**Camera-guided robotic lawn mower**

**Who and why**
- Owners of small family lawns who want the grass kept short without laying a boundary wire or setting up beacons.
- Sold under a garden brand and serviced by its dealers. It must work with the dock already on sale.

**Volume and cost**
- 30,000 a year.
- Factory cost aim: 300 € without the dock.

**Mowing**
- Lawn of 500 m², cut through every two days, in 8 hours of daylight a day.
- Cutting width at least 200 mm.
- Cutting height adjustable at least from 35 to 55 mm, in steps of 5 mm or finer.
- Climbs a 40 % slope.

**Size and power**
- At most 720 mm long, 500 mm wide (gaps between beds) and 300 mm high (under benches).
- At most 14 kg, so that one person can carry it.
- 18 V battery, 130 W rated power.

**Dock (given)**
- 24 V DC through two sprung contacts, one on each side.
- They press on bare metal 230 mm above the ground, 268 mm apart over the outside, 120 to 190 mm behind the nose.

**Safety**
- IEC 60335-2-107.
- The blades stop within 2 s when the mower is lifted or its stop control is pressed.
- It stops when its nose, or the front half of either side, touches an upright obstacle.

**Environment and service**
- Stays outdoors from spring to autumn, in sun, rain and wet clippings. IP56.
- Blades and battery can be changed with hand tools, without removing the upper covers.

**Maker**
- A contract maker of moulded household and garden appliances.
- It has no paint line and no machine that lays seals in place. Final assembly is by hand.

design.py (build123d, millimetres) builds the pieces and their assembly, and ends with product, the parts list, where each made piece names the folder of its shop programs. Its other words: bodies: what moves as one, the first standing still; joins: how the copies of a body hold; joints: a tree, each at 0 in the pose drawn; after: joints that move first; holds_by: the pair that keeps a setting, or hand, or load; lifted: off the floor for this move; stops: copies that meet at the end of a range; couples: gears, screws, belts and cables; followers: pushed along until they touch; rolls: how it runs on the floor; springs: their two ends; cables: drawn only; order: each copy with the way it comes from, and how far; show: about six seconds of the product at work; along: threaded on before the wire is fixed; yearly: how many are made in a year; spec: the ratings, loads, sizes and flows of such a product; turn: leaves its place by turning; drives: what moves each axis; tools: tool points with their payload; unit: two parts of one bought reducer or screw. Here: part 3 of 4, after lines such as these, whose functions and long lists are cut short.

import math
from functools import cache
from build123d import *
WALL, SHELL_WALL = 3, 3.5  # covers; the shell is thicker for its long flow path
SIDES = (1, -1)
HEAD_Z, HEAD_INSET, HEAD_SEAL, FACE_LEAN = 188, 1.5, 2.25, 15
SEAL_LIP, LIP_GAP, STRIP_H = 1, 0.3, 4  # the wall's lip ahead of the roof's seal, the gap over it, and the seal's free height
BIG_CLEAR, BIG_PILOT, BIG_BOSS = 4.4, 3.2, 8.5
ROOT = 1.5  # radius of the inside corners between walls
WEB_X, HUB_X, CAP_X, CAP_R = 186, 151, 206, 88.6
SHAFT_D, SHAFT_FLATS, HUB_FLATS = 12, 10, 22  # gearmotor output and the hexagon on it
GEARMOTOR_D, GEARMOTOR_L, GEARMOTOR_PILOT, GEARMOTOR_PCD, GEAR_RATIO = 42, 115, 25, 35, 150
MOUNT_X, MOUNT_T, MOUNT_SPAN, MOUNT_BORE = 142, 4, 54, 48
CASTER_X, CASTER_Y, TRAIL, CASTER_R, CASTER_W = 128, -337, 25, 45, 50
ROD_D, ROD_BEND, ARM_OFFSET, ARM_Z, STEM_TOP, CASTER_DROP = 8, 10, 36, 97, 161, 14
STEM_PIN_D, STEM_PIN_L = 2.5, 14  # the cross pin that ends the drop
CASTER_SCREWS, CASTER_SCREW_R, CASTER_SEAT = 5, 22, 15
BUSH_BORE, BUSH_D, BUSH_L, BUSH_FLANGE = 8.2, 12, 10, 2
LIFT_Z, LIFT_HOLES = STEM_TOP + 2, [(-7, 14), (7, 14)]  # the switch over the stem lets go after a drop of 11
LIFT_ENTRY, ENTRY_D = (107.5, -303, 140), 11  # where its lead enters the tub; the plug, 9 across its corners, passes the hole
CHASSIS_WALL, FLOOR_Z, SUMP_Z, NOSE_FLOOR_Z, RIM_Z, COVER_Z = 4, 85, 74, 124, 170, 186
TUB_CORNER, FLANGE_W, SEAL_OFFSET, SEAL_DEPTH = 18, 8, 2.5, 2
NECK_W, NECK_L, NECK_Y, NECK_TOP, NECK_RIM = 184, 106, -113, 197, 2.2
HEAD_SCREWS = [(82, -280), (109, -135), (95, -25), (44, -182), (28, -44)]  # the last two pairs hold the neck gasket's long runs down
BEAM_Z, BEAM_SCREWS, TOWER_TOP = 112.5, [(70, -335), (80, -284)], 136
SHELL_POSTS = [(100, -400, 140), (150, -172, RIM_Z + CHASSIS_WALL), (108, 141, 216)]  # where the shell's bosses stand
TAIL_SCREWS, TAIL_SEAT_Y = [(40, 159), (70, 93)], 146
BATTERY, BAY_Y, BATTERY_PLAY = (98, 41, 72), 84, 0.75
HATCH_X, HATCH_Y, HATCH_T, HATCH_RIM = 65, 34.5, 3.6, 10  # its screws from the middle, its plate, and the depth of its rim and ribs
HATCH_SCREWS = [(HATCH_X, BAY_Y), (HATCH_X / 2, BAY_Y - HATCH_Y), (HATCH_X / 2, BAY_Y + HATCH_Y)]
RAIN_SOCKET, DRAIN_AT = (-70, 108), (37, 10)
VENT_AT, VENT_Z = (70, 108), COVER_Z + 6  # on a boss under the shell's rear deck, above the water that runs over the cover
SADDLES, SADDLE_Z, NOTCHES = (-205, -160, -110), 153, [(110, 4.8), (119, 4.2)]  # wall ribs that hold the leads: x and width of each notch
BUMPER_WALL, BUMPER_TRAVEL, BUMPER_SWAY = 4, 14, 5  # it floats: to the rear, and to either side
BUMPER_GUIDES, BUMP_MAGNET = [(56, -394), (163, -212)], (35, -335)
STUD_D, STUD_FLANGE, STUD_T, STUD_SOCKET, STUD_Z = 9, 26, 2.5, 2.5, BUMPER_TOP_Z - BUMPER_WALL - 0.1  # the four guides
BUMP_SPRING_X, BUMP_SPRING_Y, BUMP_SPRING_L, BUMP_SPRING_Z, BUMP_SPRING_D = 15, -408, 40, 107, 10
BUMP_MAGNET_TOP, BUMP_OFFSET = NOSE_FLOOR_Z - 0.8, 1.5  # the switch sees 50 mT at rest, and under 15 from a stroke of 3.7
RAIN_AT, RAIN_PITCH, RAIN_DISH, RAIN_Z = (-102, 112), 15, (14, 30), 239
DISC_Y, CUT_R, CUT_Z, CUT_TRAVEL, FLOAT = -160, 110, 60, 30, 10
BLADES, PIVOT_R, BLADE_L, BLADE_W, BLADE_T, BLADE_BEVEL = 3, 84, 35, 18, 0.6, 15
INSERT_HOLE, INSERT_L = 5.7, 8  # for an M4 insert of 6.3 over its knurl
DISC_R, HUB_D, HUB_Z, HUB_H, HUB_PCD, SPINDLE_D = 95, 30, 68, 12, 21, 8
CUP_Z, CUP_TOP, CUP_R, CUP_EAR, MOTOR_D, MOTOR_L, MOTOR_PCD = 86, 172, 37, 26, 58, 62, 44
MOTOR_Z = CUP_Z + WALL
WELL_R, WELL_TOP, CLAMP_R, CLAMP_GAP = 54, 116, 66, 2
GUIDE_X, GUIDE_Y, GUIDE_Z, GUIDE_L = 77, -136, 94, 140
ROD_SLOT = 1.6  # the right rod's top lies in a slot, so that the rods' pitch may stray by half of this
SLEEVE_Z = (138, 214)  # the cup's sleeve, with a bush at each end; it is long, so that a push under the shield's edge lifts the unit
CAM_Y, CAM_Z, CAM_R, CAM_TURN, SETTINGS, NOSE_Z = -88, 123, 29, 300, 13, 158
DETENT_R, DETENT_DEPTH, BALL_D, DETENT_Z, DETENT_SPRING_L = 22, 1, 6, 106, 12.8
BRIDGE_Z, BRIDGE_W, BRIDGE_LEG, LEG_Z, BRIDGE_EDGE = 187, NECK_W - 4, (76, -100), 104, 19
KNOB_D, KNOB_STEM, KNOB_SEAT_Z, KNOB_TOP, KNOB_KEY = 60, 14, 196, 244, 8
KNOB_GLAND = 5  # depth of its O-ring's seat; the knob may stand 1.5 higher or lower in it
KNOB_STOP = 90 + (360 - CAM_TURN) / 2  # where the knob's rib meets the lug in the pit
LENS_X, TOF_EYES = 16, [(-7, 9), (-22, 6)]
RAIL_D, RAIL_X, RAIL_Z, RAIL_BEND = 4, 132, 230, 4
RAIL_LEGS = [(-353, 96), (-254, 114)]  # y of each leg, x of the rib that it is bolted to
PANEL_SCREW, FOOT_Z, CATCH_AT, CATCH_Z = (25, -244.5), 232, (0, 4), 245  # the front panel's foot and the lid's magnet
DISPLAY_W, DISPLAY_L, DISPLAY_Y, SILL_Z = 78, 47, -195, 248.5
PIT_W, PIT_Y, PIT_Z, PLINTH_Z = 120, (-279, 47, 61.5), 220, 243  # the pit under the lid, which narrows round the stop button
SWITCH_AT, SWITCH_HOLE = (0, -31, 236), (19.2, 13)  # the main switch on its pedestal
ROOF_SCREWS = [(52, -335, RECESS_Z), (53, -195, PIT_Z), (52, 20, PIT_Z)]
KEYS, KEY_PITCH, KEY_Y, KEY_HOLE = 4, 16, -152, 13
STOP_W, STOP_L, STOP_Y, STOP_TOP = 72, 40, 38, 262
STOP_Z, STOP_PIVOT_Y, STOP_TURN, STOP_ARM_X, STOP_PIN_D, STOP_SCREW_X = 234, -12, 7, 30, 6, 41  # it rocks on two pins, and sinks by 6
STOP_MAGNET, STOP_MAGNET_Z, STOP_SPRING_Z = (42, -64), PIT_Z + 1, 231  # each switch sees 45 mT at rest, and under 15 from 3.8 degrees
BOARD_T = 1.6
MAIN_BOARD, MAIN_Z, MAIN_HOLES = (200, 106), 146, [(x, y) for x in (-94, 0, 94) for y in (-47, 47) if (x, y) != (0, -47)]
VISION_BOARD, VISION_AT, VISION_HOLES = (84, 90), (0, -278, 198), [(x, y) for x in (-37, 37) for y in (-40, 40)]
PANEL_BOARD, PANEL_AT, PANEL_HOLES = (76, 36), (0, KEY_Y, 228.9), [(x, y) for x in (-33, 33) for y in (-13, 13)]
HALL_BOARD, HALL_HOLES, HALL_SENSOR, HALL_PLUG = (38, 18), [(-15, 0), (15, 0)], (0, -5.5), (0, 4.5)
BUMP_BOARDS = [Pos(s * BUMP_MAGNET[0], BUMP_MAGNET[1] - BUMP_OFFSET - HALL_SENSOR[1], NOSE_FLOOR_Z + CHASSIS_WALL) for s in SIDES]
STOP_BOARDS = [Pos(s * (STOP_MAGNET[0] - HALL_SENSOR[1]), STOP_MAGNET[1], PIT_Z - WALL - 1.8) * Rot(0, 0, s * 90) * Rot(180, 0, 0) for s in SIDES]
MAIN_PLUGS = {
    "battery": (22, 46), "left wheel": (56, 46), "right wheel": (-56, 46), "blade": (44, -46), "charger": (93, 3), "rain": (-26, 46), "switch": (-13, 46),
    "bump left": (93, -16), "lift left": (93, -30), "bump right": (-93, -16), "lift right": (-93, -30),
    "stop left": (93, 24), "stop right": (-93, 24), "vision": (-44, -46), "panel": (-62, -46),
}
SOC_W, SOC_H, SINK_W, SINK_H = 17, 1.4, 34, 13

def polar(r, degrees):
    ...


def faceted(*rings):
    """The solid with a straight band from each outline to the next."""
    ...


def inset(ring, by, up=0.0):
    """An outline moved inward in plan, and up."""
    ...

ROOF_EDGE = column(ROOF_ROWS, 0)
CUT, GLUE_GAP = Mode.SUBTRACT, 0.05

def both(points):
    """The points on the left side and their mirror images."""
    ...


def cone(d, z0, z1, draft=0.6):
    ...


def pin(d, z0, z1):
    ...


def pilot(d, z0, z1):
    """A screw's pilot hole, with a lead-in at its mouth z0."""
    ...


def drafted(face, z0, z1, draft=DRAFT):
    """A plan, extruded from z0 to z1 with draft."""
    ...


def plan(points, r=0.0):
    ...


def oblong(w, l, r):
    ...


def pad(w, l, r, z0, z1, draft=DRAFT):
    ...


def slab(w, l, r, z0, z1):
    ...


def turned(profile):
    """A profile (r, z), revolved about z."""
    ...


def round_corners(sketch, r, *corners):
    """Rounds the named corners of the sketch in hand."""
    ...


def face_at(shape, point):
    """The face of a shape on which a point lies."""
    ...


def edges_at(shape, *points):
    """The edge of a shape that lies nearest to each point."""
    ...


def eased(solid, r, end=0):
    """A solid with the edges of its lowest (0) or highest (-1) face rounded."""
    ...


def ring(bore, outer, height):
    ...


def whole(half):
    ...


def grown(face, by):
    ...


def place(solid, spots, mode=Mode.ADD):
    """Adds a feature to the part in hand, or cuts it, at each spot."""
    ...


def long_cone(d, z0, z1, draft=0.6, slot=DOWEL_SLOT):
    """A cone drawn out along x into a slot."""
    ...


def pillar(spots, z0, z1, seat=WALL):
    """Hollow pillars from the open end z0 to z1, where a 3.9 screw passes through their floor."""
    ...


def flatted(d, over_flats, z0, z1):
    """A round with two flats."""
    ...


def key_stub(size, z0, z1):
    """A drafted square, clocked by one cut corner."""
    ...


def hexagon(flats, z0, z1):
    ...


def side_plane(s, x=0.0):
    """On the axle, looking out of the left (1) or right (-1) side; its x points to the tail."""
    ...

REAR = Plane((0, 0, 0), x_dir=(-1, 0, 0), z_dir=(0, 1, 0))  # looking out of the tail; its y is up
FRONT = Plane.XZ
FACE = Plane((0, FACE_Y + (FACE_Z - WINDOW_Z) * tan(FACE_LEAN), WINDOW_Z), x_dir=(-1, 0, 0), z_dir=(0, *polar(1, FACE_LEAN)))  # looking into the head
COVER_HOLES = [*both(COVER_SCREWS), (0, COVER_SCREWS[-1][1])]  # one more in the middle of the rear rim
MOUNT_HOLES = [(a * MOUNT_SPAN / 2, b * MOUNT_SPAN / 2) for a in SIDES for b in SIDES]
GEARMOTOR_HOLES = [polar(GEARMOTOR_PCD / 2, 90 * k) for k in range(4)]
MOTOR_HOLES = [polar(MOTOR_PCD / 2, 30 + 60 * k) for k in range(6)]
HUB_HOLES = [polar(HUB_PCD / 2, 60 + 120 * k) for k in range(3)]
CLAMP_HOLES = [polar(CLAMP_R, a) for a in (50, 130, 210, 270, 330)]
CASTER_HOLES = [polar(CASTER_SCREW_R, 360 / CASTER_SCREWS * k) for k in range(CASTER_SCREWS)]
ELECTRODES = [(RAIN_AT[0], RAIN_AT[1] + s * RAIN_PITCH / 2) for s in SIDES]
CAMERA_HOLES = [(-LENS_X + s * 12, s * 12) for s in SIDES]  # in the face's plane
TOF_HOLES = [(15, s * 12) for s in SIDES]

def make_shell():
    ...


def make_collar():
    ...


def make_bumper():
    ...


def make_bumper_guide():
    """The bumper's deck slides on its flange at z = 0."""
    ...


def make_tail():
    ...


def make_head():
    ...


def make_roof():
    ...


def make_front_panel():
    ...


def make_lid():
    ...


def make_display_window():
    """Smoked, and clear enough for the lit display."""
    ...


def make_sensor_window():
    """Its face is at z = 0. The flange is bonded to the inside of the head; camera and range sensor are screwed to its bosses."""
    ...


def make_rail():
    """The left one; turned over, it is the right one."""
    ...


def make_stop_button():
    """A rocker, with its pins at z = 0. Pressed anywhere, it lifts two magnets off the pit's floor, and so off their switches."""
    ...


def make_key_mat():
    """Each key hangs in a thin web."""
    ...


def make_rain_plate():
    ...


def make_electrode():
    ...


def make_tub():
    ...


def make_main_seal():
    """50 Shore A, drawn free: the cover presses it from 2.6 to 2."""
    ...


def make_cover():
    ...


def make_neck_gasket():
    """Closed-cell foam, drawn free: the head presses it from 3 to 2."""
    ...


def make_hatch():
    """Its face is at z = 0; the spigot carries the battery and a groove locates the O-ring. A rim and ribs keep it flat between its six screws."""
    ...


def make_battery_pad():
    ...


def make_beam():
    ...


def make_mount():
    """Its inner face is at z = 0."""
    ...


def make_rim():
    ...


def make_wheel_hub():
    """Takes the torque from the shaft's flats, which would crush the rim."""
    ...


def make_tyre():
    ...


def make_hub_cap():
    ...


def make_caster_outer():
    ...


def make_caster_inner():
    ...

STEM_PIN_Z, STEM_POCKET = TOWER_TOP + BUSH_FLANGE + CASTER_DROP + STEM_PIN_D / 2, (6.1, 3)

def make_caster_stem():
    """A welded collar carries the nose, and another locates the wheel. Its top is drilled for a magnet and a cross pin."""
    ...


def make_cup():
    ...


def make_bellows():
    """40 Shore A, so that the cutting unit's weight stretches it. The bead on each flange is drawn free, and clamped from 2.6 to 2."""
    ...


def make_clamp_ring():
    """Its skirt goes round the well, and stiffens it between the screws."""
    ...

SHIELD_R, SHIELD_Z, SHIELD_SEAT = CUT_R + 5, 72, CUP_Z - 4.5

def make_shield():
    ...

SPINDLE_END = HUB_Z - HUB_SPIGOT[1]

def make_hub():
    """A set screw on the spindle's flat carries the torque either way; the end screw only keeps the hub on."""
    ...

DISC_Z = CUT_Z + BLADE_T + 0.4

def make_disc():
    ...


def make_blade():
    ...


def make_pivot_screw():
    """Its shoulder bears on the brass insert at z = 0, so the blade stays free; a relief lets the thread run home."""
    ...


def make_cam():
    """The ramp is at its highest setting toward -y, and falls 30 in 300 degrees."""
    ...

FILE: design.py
@cache
def make_bridge():
    """Holds the tops of the guide rods, and keeps the cam down. The cam's neck is loose in it, so that the roof's bore centres the knob."""
    top, rods = BRIDGE_Z + 3, both([(GUIDE_X, GUIDE_Y)])
    hood, rod_top = SLEEVE_Z[1] + BUSH_FLANGE + FLOAT, GUIDE_Z + GUIDE_L
    deck = plan(whole([(BRIDGE_W / 2, GUIDE_Y - BRIDGE_EDGE), (BRIDGE_W / 2, BRIDGE_LEG[1] + 9), (22, CAM_Y + 18)]), 9)
    tower = Pos(*rods[0]) * cone(25, top - 1, hood + 2.5)
    tray = (drafted(grown(deck, -2.2), top + 6, top) - tower).solid()
    with BuildPart() as part:
        add(drafted(deck, BRIDGE_Z, top + 5))
        add(eased(tray.fillet(ROOT + 0.2, edges_at(tray, *((BRIDGE_W / 2 - 2.2, GUIDE_Y + s * 6, top + 3) for s in SIDES))), ROOT), mode=CUT)
        pillar(both([BRIDGE_LEG]), top, LEG_Z)
        place(long_cone(BIG_CLEAR + 0.2, LEG_Z + WALL + 0.5, LEG_Z - 0.5), both([BRIDGE_LEG])[1:], CUT)
        # The cup's sleeve rises into a hood on the left; on the right its ear meets a boss. The left rod locates the bridge, and the right rod and screw lie in slots
        place(long_cone(13.5, BRIDGE_Z + 1, CUP_TOP + FLOAT, slot=ROD_SLOT), rods[1:])
        place(long_cone(14, top - 1, rod_top + 2.5, slot=ROD_SLOT), rods[1:])
        place(cone(14, top - 1, rod_top + 2.5), rods[:1])
        add(tower)
        place(cone(20, BRIDGE_Z - 1, hood), rods[:1], CUT)
        place(pilot(8.3, hood, rod_top), rods[:1], CUT)
        place(long_cone(9.05, CUP_TOP + FLOAT, rod_top, 0.5, ROD_SLOT), rods[1:], CUT)
        place(long_cone(10, CUP_TOP + FLOAT, CUP_TOP + FLOAT + 0.7, 45, ROD_SLOT), rods[1:], CUT)  # lead-in
        place(cone(20, top - 1, KNOB_SEAT_Z - 1.5), [(0, CAM_Y)])
        place(pilot(14.9, BRIDGE_Z, KNOB_SEAT_Z), [(0, CAM_Y)], CUT)
        fillet([e for wire in face_at(part, (0, GUIDE_Y, top)).inner_wires() for e in wire.edges() if e.center().Y < CAM_Y - 25 or abs(e.center().X) < 25], 1)
        fillet(edges_at(part, *both([(BRIDGE_LEG[0] - 8.5, BRIDGE_LEG[1], BRIDGE_Z)])), ROOT)
    return part.part


@cache
def make_knob():
    stem, skirt = KNOB_STEM / 2, PIT_Z + 1.5
    with BuildPart() as part:
        with BuildSketch(Plane.XZ) as section:
            Polygon((0, KNOB_SEAT_Z), (stem - 0.6, KNOB_SEAT_Z), (stem - 0.2, KNOB_SEAT_Z + 0.6), (stem, PIT_Z - 1.5), (stem + 1.2, PIT_Z - 1.5), (stem + 1.5, KNOB_TOP - WALL), (KNOB_D / 2 - 3.2, KNOB_TOP - WALL),
                    (KNOB_D / 2 - 2.6, skirt), (KNOB_D / 2, skirt), (KNOB_D / 2 - 0.5, KNOB_TOP - 1), (KNOB_D / 2 - 1.5, KNOB_TOP), (5.6, KNOB_TOP), (5.3, PIT_Z + 2), (4.5, PIT_Z + 1), (4.3, KNOB_SEAT_Z + 11.5), (0, KNOB_SEAT_Z + 11.5), align=None)
            round_corners(section, ROOT, (stem + 1.5, KNOB_TOP - WALL), (KNOB_D / 2 - 3.2, KNOB_TOP - WALL))
        revolve(axis=Axis.Z)
        with PolarLocations(KNOB_D / 2 - 0.3, 24):
            add(cone(3, skirt, KNOB_TOP - 2, 1.5))
        with PolarLocations(KNOB_D / 2 - 6, SETTINGS, 90, -CAM_TURN, endpoint=True):
            add(slab(6, 1.2, 0, KNOB_TOP - 0.4, KNOB_TOP + 1), mode=CUT)
        with BuildSketch(mode=Mode.PRIVATE) as stop:  # end stop: a rib with a rounded root
            root = KNOB_TOP - WALL + 0.1
            Polygon(*whole([(1.35, skirt + 0.1), (1.6, root), (3.2, root), (3.2, root + 0.5)]), align=None)
            round_corners(stop, ROOT - 0.1, (1.6, root), (-1.6, root))
        add(Rot(0, 0, KNOB_STOP) * Solid.extrude(Plane.YZ.offset(stem + 0.5) * stop.face(), (KNOB_D / 2 - 2.5 - stem, 0, 0)))
        add(key_stub(KNOB_KEY + 0.2, KNOB_SEAT_Z - 1, KNOB_SEAT_Z + 9), mode=CUT)
        add(pin(BIG_CLEAR, KNOB_SEAT_Z, KNOB_SEAT_Z + 13), mode=CUT)
    return part.part


# ---- Boards
def board(size, holes):
    with BuildPart() as part:
        with BuildSketch():
            RectangleRounded(*size, 2)
            with Locations(*holes):
                Circle(1.6, mode=CUT)
        extrude(amount=BOARD_T)
    return part.part


def make_main_board():
    return board(MAIN_BOARD, MAIN_HOLES)


def make_vision_board():
    return board(VISION_BOARD, VISION_HOLES)


def make_panel_board():
    return board(PANEL_BOARD, PANEL_HOLES)


def make_hall_board():
    return board(HALL_BOARD, HALL_HOLES)


SINK_FINS, SINK_FIN, SINK_BASE = 9, 1.4, 3


def sink_section():
    """The extrusion's outline, across and up."""
    starts = [-SINK_W / 2 + k * (SINK_W - SINK_FIN) / (SINK_FINS - 1) for k in range(SINK_FINS)]
    comb = [p for x in starts for p in ((x, SINK_BASE), (x, SINK_H), (x + SINK_FIN, SINK_H), (x + SINK_FIN, SINK_BASE))]
    return [(-SINK_W / 2, 0), (SINK_W / 2, 0), *comb[-2:0:-1]]


def make_heat_sink():
    with BuildPart() as part:
        with BuildSketch(Plane.YZ):
            Polygon(*sink_section(), align=None)
        extrude(amount=SINK_W / 2, both=True)
    return part.part


# ---- Springs: wire, outside diameter, active coils, free and fitted length
# The bumper's pair gives 18 N at rest and 69 N at the end. From the switch point it takes 0.52 J and the brakes 0.5 J, of the 0.97 J that the mower has at full speed
BUMP_SPRING = (1.1, BUMP_SPRING_D, 10, 45, BUMP_SPRING_L)
STOP_SPRING = (1, 12, 8, 37, STOP_TOP - WALL - STOP_SPRING_Z)
DETENT_SPRING = (0.7, 5.6, 8, 17, DETENT_SPRING_L)


def coil(wire, outer, coils, free, fitted):
    with BuildPart() as part:
        with BuildSketch():
            Circle(outer / 2)
            Circle(outer / 2 - wire, mode=CUT)
        extrude(amount=fitted)
    return part.part


def make_bump_spring():
    return coil(*BUMP_SPRING)


def make_stop_spring():
    return coil(*STOP_SPRING)


def make_detent_spring():
    return coil(*DETENT_SPRING)


# ---- Bought parts
def recessed(screw, top, size):
    """A screw with its cross recess."""
    return screw.cut(slab(size, size / 4, 0, top - size / 2.5, top + 1), slab(size / 4, size, 0, top - size / 2.5, top + 1))


@cache
def tapping_screw(d, length, head=None):
    r, h = (head or 1.9 * d) / 2, 0.83 * d
    rim = [(r, 0), (r, 1), (0.95 * d, 1)] if head else [(r, 0)]
    return recessed(turned([(0, -length), (0.1 * d, -length), (d / 2, 0.8 * d - length), (d / 2, 0), *rim, (0.95 * d, 0.58 * h), (0.63 * d, h), (0, h)]), h, d)


@cache
def button_screw(d, length):
    r, h, key = {4: (3.8, 2.2, 2.5), 6: (5.25, 3.3, 4)}[d]
    screw = turned([(0, -length), (0.4 * d, -length), (d / 2, 0.5 - length), (d / 2, 0), (r, 0), (r, 0.15 * h), (0.9 * r, 0.4 * h), (0.45 * r, h), (0, h)])
    return screw - Solid.extrude(Pos(0, 0, h) * plan([polar(key / math.sqrt(3), 60 * k) for k in range(6)]), (0, 0, -0.6 * h))


@cache
def lock_nut(d):
    flats, body, height = {3: (5.5, 2.4, 4), 4: (7, 3.2, 5)}[d]
    return (hexagon(flats, 0, body) + cone(0.94 * flats, body, height, 15)) - pin(d, -1, height + 1)


@cache
def plain_nut(d, flats, height):
    return hexagon(flats, 0, height) - pin(d, -1, height + 1)


@cache
def ring_terminal(d):
    return (pin(2 * d, 0, 0.8) + Pos(1.6 * d, 0) * slab(2 * d, d, 0, 0, 0.8)) - pin(d + 0.3, -1, 2)


def o_ring(bore, cord):
    return Solid.make_torus((bore + cord) / 2, cord / 2)


def hatch_ring():
    path = oblong(BATTERY[0] + 14.3, BATTERY[1] + 14.3, 7.65).outer_wire()
    return Solid.sweep(Face(Wire.make_circle(1, Plane(path @ 0, z_dir=path % 0))), path)


def head_seal():
    """Lies behind the lip of the head's wall, drawn free: the roof, which gives a little, presses it by about 30%."""
    corners = [inset(ROOF_EDGE, HEAD_INSET + by, up) for by, up in ((SEAL_LIP + 0.05, -HEAD_SEAL), (SEAL_LIP + 0.1, STRIP_H - HEAD_SEAL), (WALL - 0.1, STRIP_H - HEAD_SEAL), (WALL - 0.05, -HEAD_SEAL))]
    return faceted(*corners, corners[0])


def grommet(hole, lead_d):
    """Moulded onto its lead, and snapped into a chassis wall; drawn free."""
    r, wall = hole / 2 + 0.5, CHASSIS_WALL
    return turned([(lead_d / 2, -wall - 1.5), (r - 0.8, -wall - 1.5), (r + 0.3, -wall), (r, -wall), (r, 0), (r + 1.5, 0), (r + 1.5, 1.5), (lead_d / 2, 1.5)])


SOCKET_L, PLUG_Z, PLUG_L = 15, 8.5, 14  # an M8 sensor connector, from the socket's flange


def rain_socket():
    return turned([(0, -10), (4.5, -10), (4.5, -3), (6.5, -3), (6.5, 0), (4, 0), (4, SOCKET_L - 0.5), (3.5, SOCKET_L), (0, SOCKET_L)])


def rain_plug():
    return turned([(4, PLUG_Z), (5.5, PLUG_Z), (5.5, PLUG_Z + 8), (4.5, PLUG_Z + 8), (4, PLUG_Z + PLUG_L), (0, PLUG_Z + PLUG_L), (0, SOCKET_L), (4, SOCKET_L)])


def battery():
    """Cells under their protection board, with the socket and its angled plug on top."""
    return slab(*BATTERY[:2], 6, 0, BATTERY[2]) + Pos(MAIN_PLUGS["battery"][0], 0) * slab(14, 10, 1, BATTERY[2], BATTERY[2] + 12)


def main_switch():
    """A rocker under a rubber boot; two catches hold it in its panel at z = 0."""
    w, l = (size - 0.2 for size in SWITCH_HOLE)
    catches = Solid.extrude(FRONT.offset(3) * plan(whole([(w / 2, -WALL - 4), (w / 2 + 0.6, -WALL)])), (0, 6, 0))
    return slab(w, l, 0, -11, 0).fuse(catches, slab(w + 3, l + 3, 1.5, 0, 2), pad(w - 1, l - 1, 2, 2, 6, 20), slab(8, 5, 0, -17, -11))


def lift_switch():
    """Its element lies over the origin, 1.5 inside the barrel."""
    return (Pos(0, 6.5) * slab(22, 23, 2, 0, 3) + slab(22, 10, 2, 0, 6)).cut(*(Pos(*p) * pin(3.2, -1, 4) for p in LIFT_HOLES))


def gearmotor():
    """Case, rotor and output of a size 42 planetary gearmotor; its face is at z = 0."""
    r, back = GEARMOTOR_D / 2, -GEARMOTOR_L
    case = turned([(0, back), (r - 2, back), (r - 0.5, back + 2), (r - 0.5, -55), (r, -55), (r, 0), (GEARMOTOR_PILOT / 2, 0), (GEARMOTOR_PILOT / 2, 3), (SHAFT_D / 2 + 0.03, 3), (SHAFT_D / 2 + 0.03, -20),
                   (14.1, -20), (14.1, -50), (2.53, -50), (2.53, -62), (10.3, -62), (10.3, -100), (2.53, -100), (2.53, -108), (0, -108)])
    rotor = turned([(0, -107.9), (2.5, -107.9), (2.5, -99.8), (10, -99.8), (10, -62.2), (2.5, -62.2), (2.5, -44), (0, -44)])
    output = turned([(0, -43.5), (3, -43.5), (3, -49.9), (14, -49.9), (14, -20.1), (SHAFT_D / 2, -20.1), (SHAFT_D / 2, HUB_X - MOUNT_X), (0, HUB_X - MOUNT_X)]) + flatted(SHAFT_D, SHAFT_FLATS, HUB_X - MOUNT_X, SHAFT_L)
    return case.cut(*(Pos(*p) * pin(4, -9, 1) for p in GEARMOTOR_HOLES)), rotor, output - pin(6, SHAFT_L - 16, SHAFT_L + 1)


def blade_motor():
    """Stator and rotor; the face is at z = 0 and the shaft points down."""
    r, shaft = MOTOR_D / 2, SPINDLE_D / 2
    stator = turned([(shaft + 0.03, -2), (11, -2), (11, 0), (r, 0), (r, MOTOR_L - 3), (r - 3, MOTOR_L), (0, MOTOR_L), (0, MOTOR_L - 2), (shaft + 0.03, MOTOR_L - 2), (shaft + 0.03, MOTOR_L - 12), (15.3, MOTOR_L - 12), (15.3, 12), (shaft + 0.03, 12)])
    tip = SPINDLE_END - MOTOR_Z
    rotor = turned([(0, tip), (shaft, tip), (shaft, 12.1), (15, 12.1), (15, MOTOR_L - 12.1), (shaft, MOTOR_L - 12.1), (shaft, MOTOR_L - 2.2), (0, MOTOR_L - 2.2)])
    return stator.cut(*(Pos(*p) * pin(4, -1, 9) for p in MOTOR_HOLES)), rotor.cut(Pos(shaft + 0.5, 0) * slab(2, 10, 0, tip - 1, HUB_Z + HUB_H - MOTOR_Z), pin(4, tip - 1, tip + 11))


def camera():
    lens = turned([(0, 0.2), (3, 0.5), (4.2, 1), (5, 0.8), (7, 0.8), (7, 6), (6, 6), (6, 8), (8, 8), (8, 12), (0, 12)])  # M12 x 0.5 lens mount
    return (Pos(-LENS_X, 0) * (lens + slab(32, 32, 2, 12, 13.6) + slab(14, 14, 0, 13, 15))).cut(*(Pos(*p) * pin(3.2, 11, 15) for p in CAMERA_HOLES))


def range_sensor():
    body = Pos(15.5, 0) * (slab(29, 32, 2, 12, 13.6) + slab(27, 13, 2, WALL, 12))
    return body.fuse(*(Pos(-x, 0) * pin(d - 0.2, 1.2, 4) for x, d in TOF_EYES)).cut(*(Pos(*p) * pin(3.2, 11, 15) for p in TOF_HOLES))


def lead(d, colour, *way):
    """A cable through points of the frame, or (body, point)."""
    bodies = [p[0] if isinstance(p[0], str) else "frame" for p in way]
    points = [Vector(p[1] if isinstance(p[0], str) else p) for p in way]
    runs = [(b - a).normalized() for a, b in zip(points, points[1:])]
    heads = [runs[0], *((a + b).normalized() for a, b in zip(runs, runs[1:])), runs[-1]]
    return {"d": d, "finish": f"{colour} plastic", "through": [[body, list(p), list(head)] for body, p, head in zip(bodies, points, heads)]}


def hall_leads(spot, socket, *way):
    """5 V, signal and ground, from a Hall board along the way to their socket on the main board."""
    leads = []
    for k, (colour, aside) in enumerate((("red", (-1, 0, 0)), ("yellow", (0, 0.9, 1)), ("black", (1, 0, 0)))):
        pad_at = 2 * (k - 1)
        leads.append(lead(1.1, colour, *plug(spot * Pos(pad_at, 0), HALL_PLUG, 7)[::-1], *(tuple(Vector(p) + aside) for p in way), *plug(MAIN_SPOT * Pos(0, pad_at), MAIN_PLUGS[socket], 11)))
    return leads


def plug(spot, at, rise=9, side=1):
    """The last two points of a cable that ends in a board's socket."""
    face = BOARD_T if side > 0 else 0
    return [tuple((spot * Pos(*at, face + side * z)).position) for z in (rise, 0.5)]


def named(piece, *numbers):
    return [f"{piece}-{n}" for n in numbers]


def series(piece, count, first=1):
    return named(piece, *range(first, first + count))


def put(copies, way=(0, 0, 1), travel=30):
    return {"put": [copies] if isinstance(copies, str) else copies, "from": list(way), "travel": travel}


def tapped(d, pitch, holes, z0, z1):
    return [{"male": False, "d": d, "pitch": pitch, "from": [*p, z0], "to": [*p, z1]} for p in holes]


SHAFT_L = WEB_X + 3 - MOUNT_X
FLIP = Rot(180, 0, 0)
AXLES = [side_plane(s).location for s in SIDES]
MOUNTS = [axle * Pos(0, 0, MOUNT_X) for axle in AXLES]
STEMS = [Pos(s * CASTER_X, CASTER_Y) for s in SIDES]
HALVES = [[stem * Pos(0, TRAIL, CASTER_R) * Rot(0, 90, 0) * turn for stem in STEMS] for turn in (Rot(0, 0, 0), FLIP)]  # toward +x, toward -x
SPINDLE = Pos(0, DISC_Y)
BLADE_SPOTS = [SPINDLE * Rot(0, 0, 360 / BLADES * k) * Pos(PIVOT_R, 0) for k in range(BLADES)]
MAIN_SPOT, VISION_SPOT, PANEL_SPOT = Pos(0, 0, MAIN_Z), Pos(*VISION_AT), Pos(*PANEL_AT)
BALL_Z = CAM_Z + DETENT_DEPTH - BALL_D / 2
RAIL_ENDS = [[Plane((s * x, y, RAIL_Z), x_dir=(0, 0, -1), z_dir=(-s, 0, 0)).location for s in SIDES] for y, x in RAIL_LEGS]
MAGNETS = [*both([(*BUMP_MAGNET, BUMP_MAGNET_TOP - 3), (*STOP_MAGNET, STOP_MAGNET_Z), (CASTER_X, CASTER_Y, STEM_TOP - STEM_POCKET[1])]), (*CATCH_AT, CATCH_Z - 3.6), (*CATCH_AT, CATCH_Z)]
BUSH_SPOTS = [*(stem * end for end in (Pos(0, 0, TOWER_TOP), Pos(0, 0, BEAM_Z) * FLIP) for stem in STEMS), Pos(GUIDE_X, GUIDE_Y, SLEEVE_Z[1]), Pos(GUIDE_X, GUIDE_Y, SLEEVE_Z[0]) * FLIP]
SOCKET_SPOT = Pos(*RAIN_SOCKET, COVER_Z - CHASSIS_WALL)
ANTENNA_AT, COUPLER_AT, COUPLER = (80, -215, HEAD_Z + WALL), (100, -190, HEAD_Z + WALL), (11, 30, 12)
TERMINAL_Z, RAIL_NUT_Z = 3.2, 4  # along the rear leg of a rail: the terminal is clamped between two nuts, with no plastic in the joint

if __name__ == "__main__":
    big, small, flanged, m4 = tapping_screw(3.9, 13), tapping_screw(2.9, 9.5), tapping_screw(3.9, 13, 12), button_screw(4, 10)
    case, rotor, output = gearmotor()
    stator, spindle = blade_motor()
    magnet, inner_ring, outer_ring = pin(6, 0, 3), ring(8, 12.5, 7), ring(12.6, 22, 7)
    bush = turned([(BUSH_BORE / 2, -BUSH_L), (BUSH_D / 2 - 0.4, -BUSH_L), (BUSH_D / 2, -BUSH_L + 0.8), (BUSH_D / 2, 0), (8, 0), (8, BUSH_FLANGE), (4.6, BUSH_FLANGE), (BUSH_BORE / 2, BUSH_FLANGE - 0.5)])
    # Drawn at the root of its knurl, which melts into the disc
    insert = turned([(2, 0), (INSERT_HOLE / 2 + 0.02, 0), (INSERT_HOLE / 2 + 0.02, INSERT_L - 1), (4, INSERT_L - 1), (4, INSERT_L), (2, INSERT_L)])
    hall_board, bump_spring = make_hall_board(), make_bump_spring()
    assembly = Compound(children=[
        make_tub(),  # Tub-1
        make_cover(),  # Chassis cover-1
        Pos(0, 0, RIM_Z - SEAL_DEPTH) * make_main_seal(),  # Main seal-1
        *[Pos(*p, RIM_Z + CHASSIS_WALL) * big for p in COVER_HOLES],  # Cover screw
        Pos(*VENT_AT, VENT_Z) * pin(14, 0, 0.4),  # Vent-1
        SOCKET_SPOT * rain_socket(),  # Rain socket-1
        Pos(*RAIN_SOCKET, COVER_Z) * plain_nut(8, 13, 4),  # Rain socket nut-1
        SOCKET_SPOT * rain_plug(),  # Rain plug-1
        *[Pos(*p) * Rot(0, s * 90, 0) * grommet(ENTRY_D, 2.5) for s, p in zip(SIDES, both([LIFT_ENTRY]))],  # Lift grommet
        Pos(0, BAY_Y, FLOOR_Z + 2) * battery(),  # Battery-1
        Pos(-15, BAY_Y, FLOOR_Z + 2 + BATTERY[2]) * make_battery_pad(),  # Battery pad-1
        Pos(0, BAY_Y, FLOOR_Z) * make_hatch(),  # Battery hatch-1
        Pos(0, BAY_Y, FLOOR_Z - 0.6) * hatch_ring(),  # Hatch O-ring-1
        *[Pos(*p, FLOOR_Z - HATCH_T) * FLIP * big for p in both(HATCH_SCREWS)],  # Hatch screw
        MAIN_SPOT * make_main_board(),  # Main board-1
        *[MAIN_SPOT * Pos(*p, BOARD_T) * small for p in MAIN_HOLES],  # Main board screw
        *[spot * hall_board for spot in BUMP_BOARDS + STOP_BOARDS],  # Hall board
        *[spot * Pos(*p, BOARD_T) * small for spot in BUMP_BOARDS + STOP_BOARDS for p in HALL_HOLES],  # Hall board screw
        *[mount * make_mount() for mount in MOUNTS],  # Motor mount
        *[mount * Pos(0, 0, -0.95) * o_ring(MOUNT_BORE, 2) for mount in MOUNTS],  # Mount O-ring
        *[mount * Pos(*p, MOUNT_T) * big for mount in MOUNTS for p in MOUNT_HOLES],  # Mount screw
        *[mount * Pos(0, 0, -3.5) * o_ring(GEARMOTOR_D, 1) for mount in MOUNTS],  # Gearmotor O-ring
        *[mount * case for mount in MOUNTS],  # Gearmotor case
        *[mount * rotor for mount in MOUNTS],  # Gearmotor rotor
        *[mount * output for mount in MOUNTS],  # Gearmotor output
        *[mount * Pos(*p, MOUNT_T) * m4 for mount in MOUNTS for p in GEARMOTOR_HOLES],  # Gearmotor screw
        *[axle * Pos(0, 0, HUB_X) * make_wheel_hub() for axle in AXLES],  # Wheel hub
        *[axle * make_rim() for axle in AXLES],  # Rim
        *[axle * make_tyre() for axle in AXLES],  # Tyre
        *[axle * make_hub_cap() for axle in AXLES],  # Hub cap
        *[axle * Pos(0, 0, WEB_X + 3) * ring(6.4, 18, 1.6) for axle in AXLES],  # Wheel washer
        *[axle * Pos(0, 0, WEB_X + 4.6) * button_screw(6, 12) for axle in AXLES],  # Wheel screw
        make_beam(),  # Caster beam-1
        *[Pos(*p, NOSE_FLOOR_Z - WALL) * FLIP * big for p in both(BEAM_SCREWS)],  # Beam screw
        *[spot * bush for spot in BUSH_SPOTS],  # Bush
        *[stem * make_caster_stem() for stem in STEMS],  # Caster stem
        *[stem * Pos(0, 0, BEAM_Z - BUSH_FLANGE - 1.6) * ring(8.4, 16, 1.6) for stem in STEMS],  # Stem collar

        *[stem * Pos(-STEM_PIN_L / 2, 0, STEM_PIN_Z) * Rot(0, 90, 0) * ring(1.5, STEM_PIN_D + 0.02, STEM_PIN_L) for stem in STEMS],  # Stem retainer
        *[stem * Pos(0, 0, LIFT_Z) * lift_switch() for stem in STEMS],  # Lift switch
        *[stem * Pos(*p, LIFT_Z + 3) * small for stem in STEMS for p in LIFT_HOLES],  # Lift switch screw
        *[half * make_caster_outer() for half in HALVES[0]],  # Caster outer half
        *[half * make_caster_inner() for half in HALVES[1]],  # Caster inner half
        *[half * Pos(*p, 2.5) * small for half in HALVES[0] for p in CASTER_HOLES],  # Caster screw
        *[half * Pos(0, 0, CASTER_SEAT) * inner_ring for side in HALVES for half in side],  # Bearing inner ring
        *[half * Pos(0, 0, CASTER_SEAT) * outer_ring for side in HALVES for half in side],  # Bearing outer ring
        *[half * Pos(0, 0, CASTER_SEAT + 7) * ring(ROD_D - 0.06, 12, 1.5) for half in HALVES[0]],  # Axle retainer
        *[half * Pos(0, 0, CASTER_SEAT + 7) * ring(ROD_D + 0.1, 12, 1.5) for half in HALVES[1]],  # Axle collar
        make_bumper(),  # Bumper-1
        *[Pos(*p, STUD_Z) * make_bumper_guide() for p in both(BUMPER_GUIDES)],  # Bumper guide
        *[Pos(*p, STUD_Z - STUD_T) * FLIP * tapping_screw(3.9, 19) for p in both(BUMPER_GUIDES)],  # Bumper screw
        *[Pos(s * BUMP_SPRING_X, BUMP_SPRING_Y, BUMP_SPRING_Z) * Rot(-90, 0, 0) * bump_spring for s in SIDES],  # Bumper spring
        *[Pos(*p, GUIDE_Z) * turned([(0, 0), (3.2, 0), (4, 0.8), (4, GUIDE_L - 0.8), (3.2, GUIDE_L), (0, GUIDE_L)]) for p in both([(GUIDE_X, GUIDE_Y)])],  # Guide rod
        SPINDLE * make_cup(),  # Motor cup-1
        SPINDLE * make_bellows(),  # Bellows-1
        SPINDLE * Pos(0, 0, WELL_TOP + CLAMP_GAP) * make_clamp_ring(),  # Clamp ring-1
        *[SPINDLE * Pos(*p, WELL_TOP + CLAMP_GAP + 3) * big for p in CLAMP_HOLES],  # Clamp screw
        SPINDLE * Pos(0, 0, MOTOR_Z - 0.42) * o_ring(52, 1.5),  # Blade motor O-ring-1
        SPINDLE * Pos(0, 0, MOTOR_Z) * stator,  # Blade motor stator-1
        SPINDLE * Pos(0, 0, MOTOR_Z) * spindle,  # Blade motor rotor-1
        *[SPINDLE * Pos(*p, CUP_Z) * FLIP * m4 for p in MOTOR_HOLES[::2]],  # Blade motor screw
        SPINDLE * make_shield(),  # Shield-1
        *[SPINDLE * Pos(*p, SHIELD_SEAT) * FLIP * button_screw(4, 12) for p in MOTOR_HOLES[1::2]],  # Shield screw
        SPINDLE * Pos(0, 0, HUB_Z) * make_hub(),  # Disc hub-1
        SPINDLE * Pos(SPINDLE_D / 2 + 9.5, 0, HUB_Z + HUB_H / 2) * Rot(0, 90, 0) * turned([(0, -10), (1.5, -10), (2, -9.5), (2, 0), (1, 0), (1, -2.3), (0, -2.3)]),  # Set screw-1
        SPINDLE * Pos(0, 0, SPINDLE_END - 1) * ring(4.3, 12, 1),  # Spindle washer-1
        SPINDLE * Pos(0, 0, SPINDLE_END - 1) * FLIP * m4,  # Spindle screw-1
        SPINDLE * make_disc(),  # Cutting disc-1
        *[SPINDLE * Pos(*p, HUB_Z - 3) * FLIP * m4 for p in HUB_HOLES],  # Disc screw
        *[spot * Pos(0, 0, DISC_Z) * insert for spot in BLADE_SPOTS],  # Insert
        *[spot * Pos(0, 0, CUT_Z) * make_blade() for spot in BLADE_SPOTS],  # Blade
        *[spot * Pos(0, 0, DISC_Z) * FLIP * make_pivot_screw() for spot in BLADE_SPOTS],  # Blade screw
        Pos(0, CAM_Y) * make_cam(),  # Height cam-1
        Pos(0, CAM_Y + DETENT_R, BALL_Z) * Solid.make_sphere(BALL_D / 2),  # Detent ball-1
        Pos(0, CAM_Y + DETENT_R, DETENT_Z) * make_detent_spring(),  # Detent spring-1
        make_bridge(),  # Guide bridge-1
        *[Pos(*p, LEG_Z + WALL) * big for p in both([BRIDGE_LEG])],  # Bridge screw
        Pos(0, CAM_Y) * make_knob(),  # Height knob-1
        Pos(0, CAM_Y, KNOB_SEAT_Z + 11.5) * big,  # Knob screw-1
        Pos(0, CAM_Y, PIT_Z - KNOB_GLAND + 1) * o_ring(KNOB_STEM, 2),  # Knob O-ring-1
        make_shell(),  # Shell-1
        *[Pos(x, y, z - seat) * FLIP * big for spot, seat in zip(SHELL_POSTS, (WALL, CHASSIS_WALL, WALL)) for x, y, z in both([spot])],  # Shell screw
        make_collar(),  # Collar-1
        Pos(*RAIN_AT, RAIN_Z) * make_rain_plate(),  # Rain plate-1
        *[Pos(*p, RAIN_Z + 2.5) * make_electrode() for p in ELECTRODES],  # Rain electrode
        *[Pos(*p, RAIN_Z - WALL - 0.8) * ring_terminal(3) for p in ELECTRODES],  # Rain terminal
        *[Pos(*p, RAIN_Z - WALL - 0.8) * FLIP * lock_nut(3) for p in ELECTRODES],  # Electrode nut
        make_tail(),  # Tail-1
        *[REAR * Pos(*p, TAIL_SEAT_Y + WALL) * big for p in both(TAIL_SCREWS)],  # Tail screw
        Pos(0, NECK_Y, COVER_Z) * make_neck_gasket(),  # Neck gasket-1
        make_head(),  # Head-1
        *[Pos(*p, HEAD_Z + WALL) * big for p in both(HEAD_SCREWS)],  # Head screw
        FACE * make_sensor_window(),  # Sensor window-1
        FACE * camera(),  # Camera-1
        FACE * range_sensor(),  # Range sensor-1
        *[FACE * Pos(*p, 13.6) * small for p in CAMERA_HOLES + TOF_HOLES],  # Sensor screw
        *[Pos(s * RAIL_X, RAIL_LEGS[1][0], RAIL_Z) * Rot(0, 90 - s * 90, 0) * make_rail() for s in SIDES],  # Charging rail
        *[end * plain_nut(4, 7, TERMINAL_Z) for end in RAIL_ENDS[1]],  # Rail back nut
        *[end * Pos(0, 0, TERMINAL_Z) * ring_terminal(4) for end in RAIL_ENDS[1]],  # Rail terminal
        *[end * Pos(0, 0, z) * lock_nut(4) for ends, z in zip(RAIL_ENDS, (0, RAIL_NUT_Z)) for end in ends],  # Rail nut
        Pos(*COUPLER_AT) * slab(*COUPLER[:2], 1, 0, COUPLER[2]),  # Charge coupler-1
        VISION_SPOT * make_vision_board(),  # Vision board-1
        *[VISION_SPOT * Pos(*p, BOARD_T) * small for p in VISION_HOLES],  # Vision board screw
        VISION_SPOT * slab(SOC_W, SOC_W, 0, BOARD_T, BOARD_T + SOC_H),  # Vision processor-1
        VISION_SPOT * Pos(0, 0, BOARD_T + SOC_H) * make_heat_sink(),  # Heat sink-1
        Pos(*ANTENNA_AT) * slab(12, 40, 1, 0, 0.8),  # Antenna-1
        Pos(*DRAIN_AT, PIT_Z - WALL - 0.57) * o_ring(8, 2),  # Drain O-ring-1
        head_seal(),  # Head seal-1
        make_roof(),  # Roof-1
        *[Pos(*p) * big for p in both(ROOF_SCREWS)],  # Roof screw
        Pos(0, DISPLAY_Y - 3, PLINTH_Z - WALL) * slab(72, 42, 1, -4, 0),  # Display-1
        Pos(0, KEY_Y, PLINTH_Z - WALL) * make_key_mat(),  # Key mat-1
        PANEL_SPOT * make_panel_board(),  # Panel board-1
        *[PANEL_SPOT * Pos(*p) * FLIP * small for p in PANEL_HOLES],  # Panel board screw
        Pos(0, STOP_Y, STOP_Z) * make_stop_button(),  # Stop button-1
        *[Pos(*p) * magnet for p in MAGNETS],  # Magnet
        Pos(0, STOP_Y, STOP_SPRING_Z) * make_stop_spring(),  # Stop spring-1
        *[Pos(s * STOP_SCREW_X, STOP_PIVOT_Y, STOP_Z + STOP_PIN_D / 2 + 0.1) * flanged for s in SIDES],  # Stop screw
        Pos(*SWITCH_AT) * main_switch(),  # Main switch-1
        make_lid(),  # Lid-1
        Pos(0, DISPLAY_Y, SILL_Z) * make_display_window(),  # Display window-1
        make_front_panel(),  # Front panel-1
        *[Pos(*p, FOOT_Z + WALL) * big for p in both([PANEL_SCREW])],  # Panel screw
    ])

GREEN, GREY, BLACK, GLOSS, BOARD = "#5b6b52 plastic", "#3d3e44 plastic", "#2e2f32 plastic", "#121216 plastic", "#1f6b35 plastic"
MADE = {
    "Tub": ("tub", "PP-GF30", BLACK), "Chassis cover": ("cover", "PP-GF30", BLACK), "Main seal": ("main_seal", "rubber EPDM", "grey rubber"),
    "Battery pad": ("battery_pad", "foam", "black foam"), "Battery hatch": ("hatch", "PA6-GF30", BLACK),
    "Main board": ("main_board", "FR4", BOARD), "Hall board": ("hall_board", "FR4", BOARD),
    "Vision board": ("vision_board", "FR4", BOARD), "Panel board": ("panel_board", "FR4", BOARD),
    "Motor mount": ("mount", "PA6-GF30", BLACK), "Wheel hub": ("wheel_hub", "stainless steel 303", "stainless steel"),
    "Rim": ("rim", "PP", BLACK), "Tyre": ("tyre", "TPE", "black rubber"), "Hub cap": ("hub_cap", "ASA", GREEN),
    "Caster beam": ("beam", "PA6-GF30", BLACK), "Caster stem": ("caster_stem", "stainless steel 304", "stainless steel"),
    "Caster outer half": ("caster_outer", "PP-GF30", BLACK), "Caster inner half": ("caster_inner", "PP-GF30", BLACK),
    "Bumper": ("bumper", "PP", BLACK), "Bumper guide": ("bumper_guide", "acetal (POM)", BLACK), "Bumper spring": ("bump_spring", "stainless steel 304", "stainless steel"),
    "Motor cup": ("cup", "PA6-GF30", BLACK), "Bellows": ("bellows", "rubber EPDM", "black rubber"), "Clamp ring": ("clamp_ring", "PA6-GF30", BLACK),
    "Shield": ("shield", "PP-GF30", BLACK), "Disc hub": ("hub", "aluminium 6061-T6", "aluminium"), "Cutting disc": ("disc", "PA6-GF30", GREY),
    "Blade": ("blade", "stainless steel 420", "stainless steel"), "Blade screw": ("pivot_screw", "stainless steel 304", "stainless steel"),
    "Height cam": ("cam", "acetal (POM)", "white plastic"), "Detent spring": ("detent_spring", "spring steel", "steel"),
    "Guide bridge": ("bridge", "PA6-GF30", BLACK), "Height knob": ("knob", "ASA", GREY),
    "Shell": ("shell", "ASA", GREEN), "Collar": ("collar", "ASA", "#24242b plastic"), "Tail": ("tail", "ASA", BLACK),
    "Rain plate": ("rain_plate", "ASA", GLOSS), "Rain electrode": ("electrode", "stainless steel 316", "stainless steel"),
    "Neck gasket": ("neck_gasket", "foam", "black foam"), "Head": ("head", "PC-ABS", GLOSS), "Sensor window": ("sensor_window", "PC", "#23242b plastic"),
    "Charging rail": ("rail", "stainless steel 304", "chrome"), "Heat sink": ("heat_sink", "aluminium 6063-T6", "aluminium"),
    "Roof": ("roof", "ASA", GREEN), "Key mat": ("key_mat", "rubber EPDM", "grey rubber"),
    "Stop button": ("stop_button", "ASA", "#e2353c plastic"), "Stop spring": ("stop_spring", "stainless steel 304", "stainless steel"),
    "Lid": ("lid", "ASA", GREY), "Display window": ("display_window", "PC", "#4d4f53 plastic"), "Front panel": ("front_panel", "ASA", GREY),
}
STANDARD = {
    "TAPPING 3.9x13": ["Cover screw", "Hatch screw", "Mount screw", "Beam screw", "Clamp screw", "Bridge screw", "Shell screw", "Tail screw", "Panel screw"], "TAPPING 3.9x19": ["Bumper screw"],
    "TAPPING 2.9x9.5": ["Main board screw", "Hall board screw", "Sensor screw", "Vision board screw", "Panel board screw", "Caster screw", "Lift switch screw"],
    "ISO7380 M4x10": ["Gearmotor screw", "Blade motor screw", "Spindle screw", "Disc screw"], "ISO7380 M4x12": ["Shield screw"], "ISO7380 M6x12": ["Wheel screw"], "ISO7089 M8": ["Stem collar"],
    "ISO4026 M4x10": ["Set screw"], "ISO10511 M3": ["Electrode nut"], "ISO10511 M4": ["Rail nut"], "ISO4032 M4": ["Rail back nut"], "ISO4035 M8x1": ["Rain socket nut"], f"ISO2338 8x{GUIDE_L}": ["Guide rod"],
    "BEARING 608 2RS": ["Bearing inner ring", "Bearing outer ring"], "BALL 6": ["Detent ball"], "MAGNET 6x3": ["Magnet"], "ORING 48x2": ["Mount O-ring"], "ORING 14x2": ["Knob O-ring"],
    "ORING 42x1": ["Gearmotor O-ring"], "ORING 52x1.5": ["Blade motor O-ring"], "ORING 8x2": ["Drain O-ring"],
}
STAINLESS = {"material": "stainless steel 304", "finish": "stainless steel"}
GEARMOTOR = "planetary gearbox 42 mm 150:1 with brushless motor 18 V 25 W, Hall encoder, output bearings and lip seal"
BLADE_MOTOR = "brushless motor 18 V 60 W 2300 rpm, 0.065 Nm/A, 0.5 ohm, with Hall sensors and sealed 608 bearings"
FLANGE_SCREW = {"bought": "stainless flange-head screw for plastics 3.9 x 13", "material": "stainless steel 304", "finish": "stainless steel", "threads": [{"male": True, "d": 3.9, "pitch": -1.755, "from": [0, 0, 0], "to": [0, 0, -13]}]}
SEALING_SCREW = {**FLANGE_SCREW, "bought": "stainless sealing screw for plastics 3.9 x 13, with a captive O-ring under its head"}
UNITS = {
    "Gearmotor case": {"bought": GEARMOTOR, "material": "steel", "finish": "steel", "grams": 620, "threads": tapped(4, 0.7, GEARMOTOR_HOLES, 0, -9)},
    "Gearmotor rotor": {"bought": GEARMOTOR, "material": "steel", "finish": "steel", "grams": 95},
    "Gearmotor output": {"bought": GEARMOTOR, "material": "steel", "finish": "steel", "grams": 165, "threads": tapped(6, 1, [(0, 0)], SHAFT_L, SHAFT_L - 16)},
    "Blade motor stator": {"bought": BLADE_MOTOR, "material": "steel", "finish": "zinc steel", "grams": 520, "threads": tapped(4, 0.7, MOTOR_HOLES, 0, 9)},
    "Blade motor rotor": {"bought": BLADE_MOTOR, "material": "steel", "finish": "steel", "grams": 210, "threads": tapped(4, 0.7, [(0, 0)], SPINDLE_END - MOTOR_Z, SPINDLE_END - MOTOR_Z + 11)},
    "Battery": {"bought": "lithium-ion battery pack 18 V 4 Ah 20 A, 5S2P 18650, with protection board, socket and two thermistors", "material": "plastic", "finish": "#1e5fc0 plastic", "grams": 600},
    "Camera": {"bought": "fisheye camera module 150 degrees 3.3 V", "material": "plastic", "finish": "#1c2140 plastic", "grams": 14},
    "Range sensor": {"bought": "time-of-flight sensor module 3.3 V", "material": "plastic", "finish": "black plastic", "grams": 8},
    "Display": {"bought": "LCD module 128 x 64 3.3 V", "material": "glass", "finish": "#5a5e60 plastic", "grams": 22},
    "Vision processor": {"bought": "vision processor with memory, BGA-256 package, 5 V 3 W", "material": "plastic", "finish": "black plastic", "grams": 1},
    "Antenna": {"bought": "self-adhesive Wi-Fi antenna 2.4 GHz", "material": "plastic", "finish": "black plastic", "grams": 1},
    "Bush": {"bought": "flanged plain bearing 8.2 x 12 x 10 for a rod of 8, self-lubricating polymer", "material": "acetal (POM)", "finish": "white plastic"},
    "Vent": {"bought": "weldable acoustic membrane vent 14 mm", "material": "PP", "finish": "white plastic", "grams": 0.1},
    "Rain socket": {"bought": "sealed bulkhead socket M8, 2 poles, IP67, with gasket and lead", "material": "brass", "finish": "nickel", "grams": 8,
                    "threads": [{"male": True, "d": 8, "pitch": 1, "from": [0, 0, SOCKET_L], "to": [0, 0, 0]}]},
    "Rain plug": {"bought": "moulded cable plug M8, 2 poles, IP67, hand-tightened", "material": "plastic", "finish": "black plastic", "grams": 4, "threads": tapped(8, 1, [(0, 0)], PLUG_Z, SOCKET_L)},
    "Charge coupler": {"bought": "keyed wire-to-wire plug and receptacle, 2 poles, 5 A, on a self-adhesive holder", "material": "plastic", "finish": "white plastic", "grams": 3},
    "Main switch": {"bought": "snap-in rocker switch with boot and gasket, IP67, for a cut-out of 19.2 x 13", "material": "plastic", "finish": "black plastic", "grams": 5},
    "Insert": {"bought": "flanged heat-set insert M4 x 8, 6.3 over its knurl", "material": "brass", "finish": "brass", "threads": tapped(4, 0.7, [(0, 0)], 0, INSERT_L)},
    "Lift grommet": {"bought": "sealing grommet for a hole of 11, moulded onto a cable of 2.5", "material": "rubber EPDM", "finish": "black rubber"},
    "Head seal": {"bought": f"self-adhesive sealing strip of soft closed-cell EPDM foam 2 x {STRIP_H}", "material": "foam", "finish": "black foam"},
    "Lift switch": {"bought": "Hall switch 5 V in a sealed flange housing with lead, IP67, on at 6 mT and off at 4", "material": "plastic", "finish": "black plastic", "grams": 6},
    "Wheel washer": {"bought": "large washer 6.4 x 18 x 1.6", **STAINLESS}, "Spindle washer": {"bought": "large washer 4.3 x 12 x 1", **STAINLESS},
    "Axle collar": {"bought": "spacer ring 8 x 12 x 1.5", **STAINLESS},
    "Hatch O-ring": {"bought": "O-ring 100 x 2 EPDM", "material": "rubber EPDM", "finish": "black rubber"},
    "Stem retainer": {"bought": "spring pin ISO 8752 2.5 x 14", "material": "stainless spring steel 301", "finish": "stainless steel", "grams": 0.3},
    "Axle retainer": {"bought": "push-on retaining clip 8 x 12", "material": "stainless spring steel 301", "finish": "stainless steel", "grams": 0.4},
    "Rain terminal": {"bought": "ring terminal M3", "material": "copper", "finish": "tin"},
    "Rail terminal": {"bought": "ring terminal M4", "material": "copper", "finish": "tin"},
    "Stop screw": FLANGE_SCREW, "Head screw": SEALING_SCREW, "Roof screw": SEALING_SCREW, "Knob screw": SEALING_SCREW,
}
UP, DOWN, AHEAD, BACK = (0, 0, 1), (0, 0, -1), (0, -1, 0), (0, 1, 0)
BUMPER_SWING = round(math.degrees(BUMPER_SWAY / (BUMPER_GUIDES[1][1] - BUMPER_GUIDES[0][1] + BUMPER_TRAVEL / 2)), 1)
HANDS = [(1, 1, "left"), (2, -1, "right")]  # copy number, side, name


def main_plug(name):
    return plug(MAIN_SPOT, MAIN_PLUGS[name], 11)


def saddled(s, notch, rise):
    """The way of a lead through one notch of each saddle."""
    return [(s * NOTCHES[notch][0], y, SADDLE_Z + rise) for y in (SADDLES[0] - 12, *SADDLES, SADDLES[-1] + 12)]


def lift_way(s):
    """From the back of a lift switch, above the beam, and in through its grommet."""
    x, y, z = LIFT_ENTRY
    way = [(CASTER_X, CASTER_Y + 18, LIFT_Z + 1.5), (CASTER_X + 1, y - 8, LIFT_Z - 1), (CASTER_X, y, z + 12), (x + 13, y, z + 1.5), (x + 3, y, z), (x - 7, y, z), (x - 15, y + 5, z + 3), (x - 16, y + 22, z + 15)]
    return [(s * u, v, w) for u, v, w in way]


def rail_lead(s, colour):
    """From a rail's terminal to the coupler; the right one crosses behind the vision board."""
    (y, x), (u, v, w) = RAIL_LEGS[1], COUPLER_AT
    x -= TERMINAL_Z + 0.4
    across_head = [(-92, y + 26, 203), (-60, y + 31, 203), (70, y + 31, 203)] if s < 0 else []
    return lead(2, colour, (s * x, y, RAIL_Z - 10), (s * (x - 1), y, 214), (s * (x - 7), y + 1, 209), *across_head, (u + s * 2, v - 26, w + 8), (u + s * 2, v - COUPLER[1] / 2, w + 7))


def caster_steps(n, s):
    out, back = (1, 0, 0), (-1, 0, 0)
    wheel = [put(f"Caster inner half-{n}"), put(f"Caster outer half-{n}", out), put(series("Caster screw", CASTER_SCREWS, CASTER_SCREWS * (n - 1) + 1), out),
             put([f"Bearing inner ring-{n}", f"Bearing outer ring-{n}"], out), put([f"Bearing inner ring-{n + 2}", f"Bearing outer ring-{n + 2}"], back)]
    return [{"group": f"caster wheel {n}", "steps": wheel},
            {"group": f"caster {n}", "steps": [put(f"Caster stem-{n}"), put(f"Stem collar-{n}", UP, 50), put(f"Axle collar-{n}", out, 55), put(f"Magnet-{n + 4}"), put(f"@caster wheel {n}", out, 60), put(f"Axle retainer-{n}", out)]},
            put(f"@caster {n}", DOWN, 60), put(f"Stem retainer-{n}", (s, 0, 0), 20), put(f"Lift grommet-{n}", (s, 0, 0), 12),
            put(f"Lift switch-{n}", UP, 40), put(series("Lift switch screw", 2, 2 * n - 1), UP, 40)]


def drive_steps(n, s):
    out, four = (s, 0, 0), 4 * (n - 1) + 1
    unit = [put([f"Gearmotor {part}-{n}" for part in ("case", "rotor", "output")]), put(f"Motor mount-{n}", out, 60), put(series("Gearmotor screw", 4, four), out),
            put(f"Gearmotor O-ring-{n}", (-s, 0, 0), 125), put(f"Mount O-ring-{n}", (-s, 0, 0), 125)]
    return [{"group": f"drive {n}", "steps": unit}, put(f"@drive {n}", out, 130), put(series("Mount screw", 4, four), out)]


def wheel_steps(n, s):
    out = (s, 0, 0)
    return [{"group": f"wheel {n}", "steps": [put(f"Wheel hub-{n}"), put(f"Rim-{n}", out, 45), put(f"Tyre-{n}", out, 45)]}, put(f"@wheel {n}", out, 50), put(f"Wheel washer-{n}", out), put(f"Wheel screw-{n}", out), put(f"Hub cap-{n}", out)]


product = {
    "name": "Camera-guided robotic lawn mower",
    "yearly": 30000,
    "pieces": {**{name: dict(zip(("folder", "material", "finish"), row)) for name, row in MADE.items()},
               **{name: {"bought": part, **(STAINLESS if part.startswith(("TAPPING", "ISO")) else {})} for part, names in STANDARD.items() for name in names}, **UNITS},
    "bodies": {
        "frame": ["Tub-1"],
        **{f"{hand} wheel": [f"{p}-{n}" for p in ("Gearmotor output", "Wheel hub", "Rim", "Tyre", "Hub cap", "Wheel washer", "Wheel screw")] for n, _, hand in HANDS},
        **{f"{hand} rotor": [f"Gearmotor rotor-{n}"] for n, _, hand in HANDS},
        **{f"{hand} caster": [*(f"{p}-{n}" for p in ("Caster stem", "Stem collar", "Stem retainer", "Axle collar", "Axle retainer")), f"Magnet-{n + 4}", *named("Bearing inner ring", n, n + 2)] for n, _, hand in HANDS},
        **{f"{hand} caster wheel": [f"Caster outer half-{n}", f"Caster inner half-{n}", *named("Bearing outer ring", n, n + 2), *series("Caster screw", CASTER_SCREWS, CASTER_SCREWS * (n - 1) + 1)] for n, _, hand in HANDS},
        "cutting unit": ["Motor cup-1", *named("Bush", 5, 6), "Blade motor O-ring-1", "Blade motor stator-1", *series("Blade motor screw", 3), "Shield-1", *series("Shield screw", 3)],
        "disc": ["Blade motor rotor-1", "Disc hub-1", "Set screw-1", "Spindle washer-1", "Spindle screw-1", "Cutting disc-1", *series("Disc screw", 3), *series("Insert", BLADES), *series("Blade screw", BLADES)],
        **{f"blade {n}": [f"Blade-{n}"] for n in range(1, BLADES + 1)},
        "knob": ["Height cam-1", "Height knob-1", "Knob screw-1"],
        "detent": ["Detent ball-1"],
        "bumper": ["Bumper-1", *named("Magnet", 1, 2)],
        "stop button": ["Stop button-1", *named("Magnet", 3, 4)],
        "lid": ["Lid-1", "Display window-1", "Magnet-8"],
    },
    # The screws that turn with the disc or a wheel are set in threadlocker.
    # Bushes, bearings, guide rods and the bumper's magnets are also shut in by a collar, a clip or the next piece.
    "joins": [
        *([f"{outer}-{n}", f"{inner}-{n}", "overmould"] for outer, inner in (("Rim", "Wheel hub"), ("Tyre", "Rim")) for n in (1, 2)), *([f"Hub cap-{n}", f"Rim-{n}", "snap"] for n in (1, 2)),
        *([f"Bush-{n}", "Caster beam-1", "press"] for n in range(1, 5)), *([f"Bush-{n}", "Motor cup-1", "press"] for n in (5, 6)),
        *([f"{part}-{n}", f"Caster stem-{n}", join] for part, join in (("Stem retainer", "press"), ("Axle retainer", "clamp"), ("Stem collar", "weld"), ("Axle collar", "weld")) for n in (1, 2)),
        *([f"Blade screw-{n}", f"Insert-{n}", "glue"] for n in range(1, BLADES + 1)), *([screw, "Disc hub-1", "glue"] for screw in (*series("Disc screw", 3), "Set screw-1")),
        ["Spindle screw-1", "Blade motor rotor-1", "glue"], *([f"Wheel screw-{n}", f"Gearmotor output-{n}", "glue"] for n in (1, 2)),
        *([f"Magnet-{n + 4}", f"Caster stem-{n}", "glue"] for n in (1, 2)), ["Magnet-7", "Roof-1", "glue"], ["Magnet-8", "Lid-1", "glue"],
        *([f"Bearing outer ring-{n + k}", f"Caster {half} half-{n}", "press"] for n in (1, 2) for k, half in ((0, "outer"), (2, "inner"))),
        *([f"Magnet-{n}", "Bumper-1", "press"] for n in (1, 2)), *([f"Magnet-{n}", "Stop button-1", "glue"] for n in (3, 4)),
        *([f"Guide rod-{n}", "Tub-1", "press"] for n in (1, 2)), *([f"Insert-{n}", "Cutting disc-1", "press"] for n in range(1, BLADES + 1)),
        ["Collar-1", "Shell-1", "glue"], ["Lid-1", "Front panel-1", "snap"], ["Head seal-1", "Head-1", "glue"], ["Display window-1", "Lid-1", "glue"], ["Sensor window-1", "Head-1", "glue"], ["Display-1", "Roof-1", "glue"],
        ["Key mat-1", "Roof-1", "glue"], ["Antenna-1", "Head-1", "glue"], ["Vent-1", "Chassis cover-1", "weld"], ["Battery pad-1", "Battery-1", "glue"],
        ["Main switch-1", "Roof-1", "snap"], ["Charge coupler-1", "Head-1", "glue"], *([f"Lift grommet-{n}", "Tub-1", "snap"] for n in (1, 2)),
        *([f"Charging rail-{n}", "Head-1", "glue"] for n in (1, 2)), ["Camera-1", "Sensor window-1", "glue"], ["Range sensor-1", "Sensor window-1", "glue"], ["Vision processor-1", "Vision board-1", "solder"], ["Heat sink-1", "Vision processor-1", "glue"],
    ],
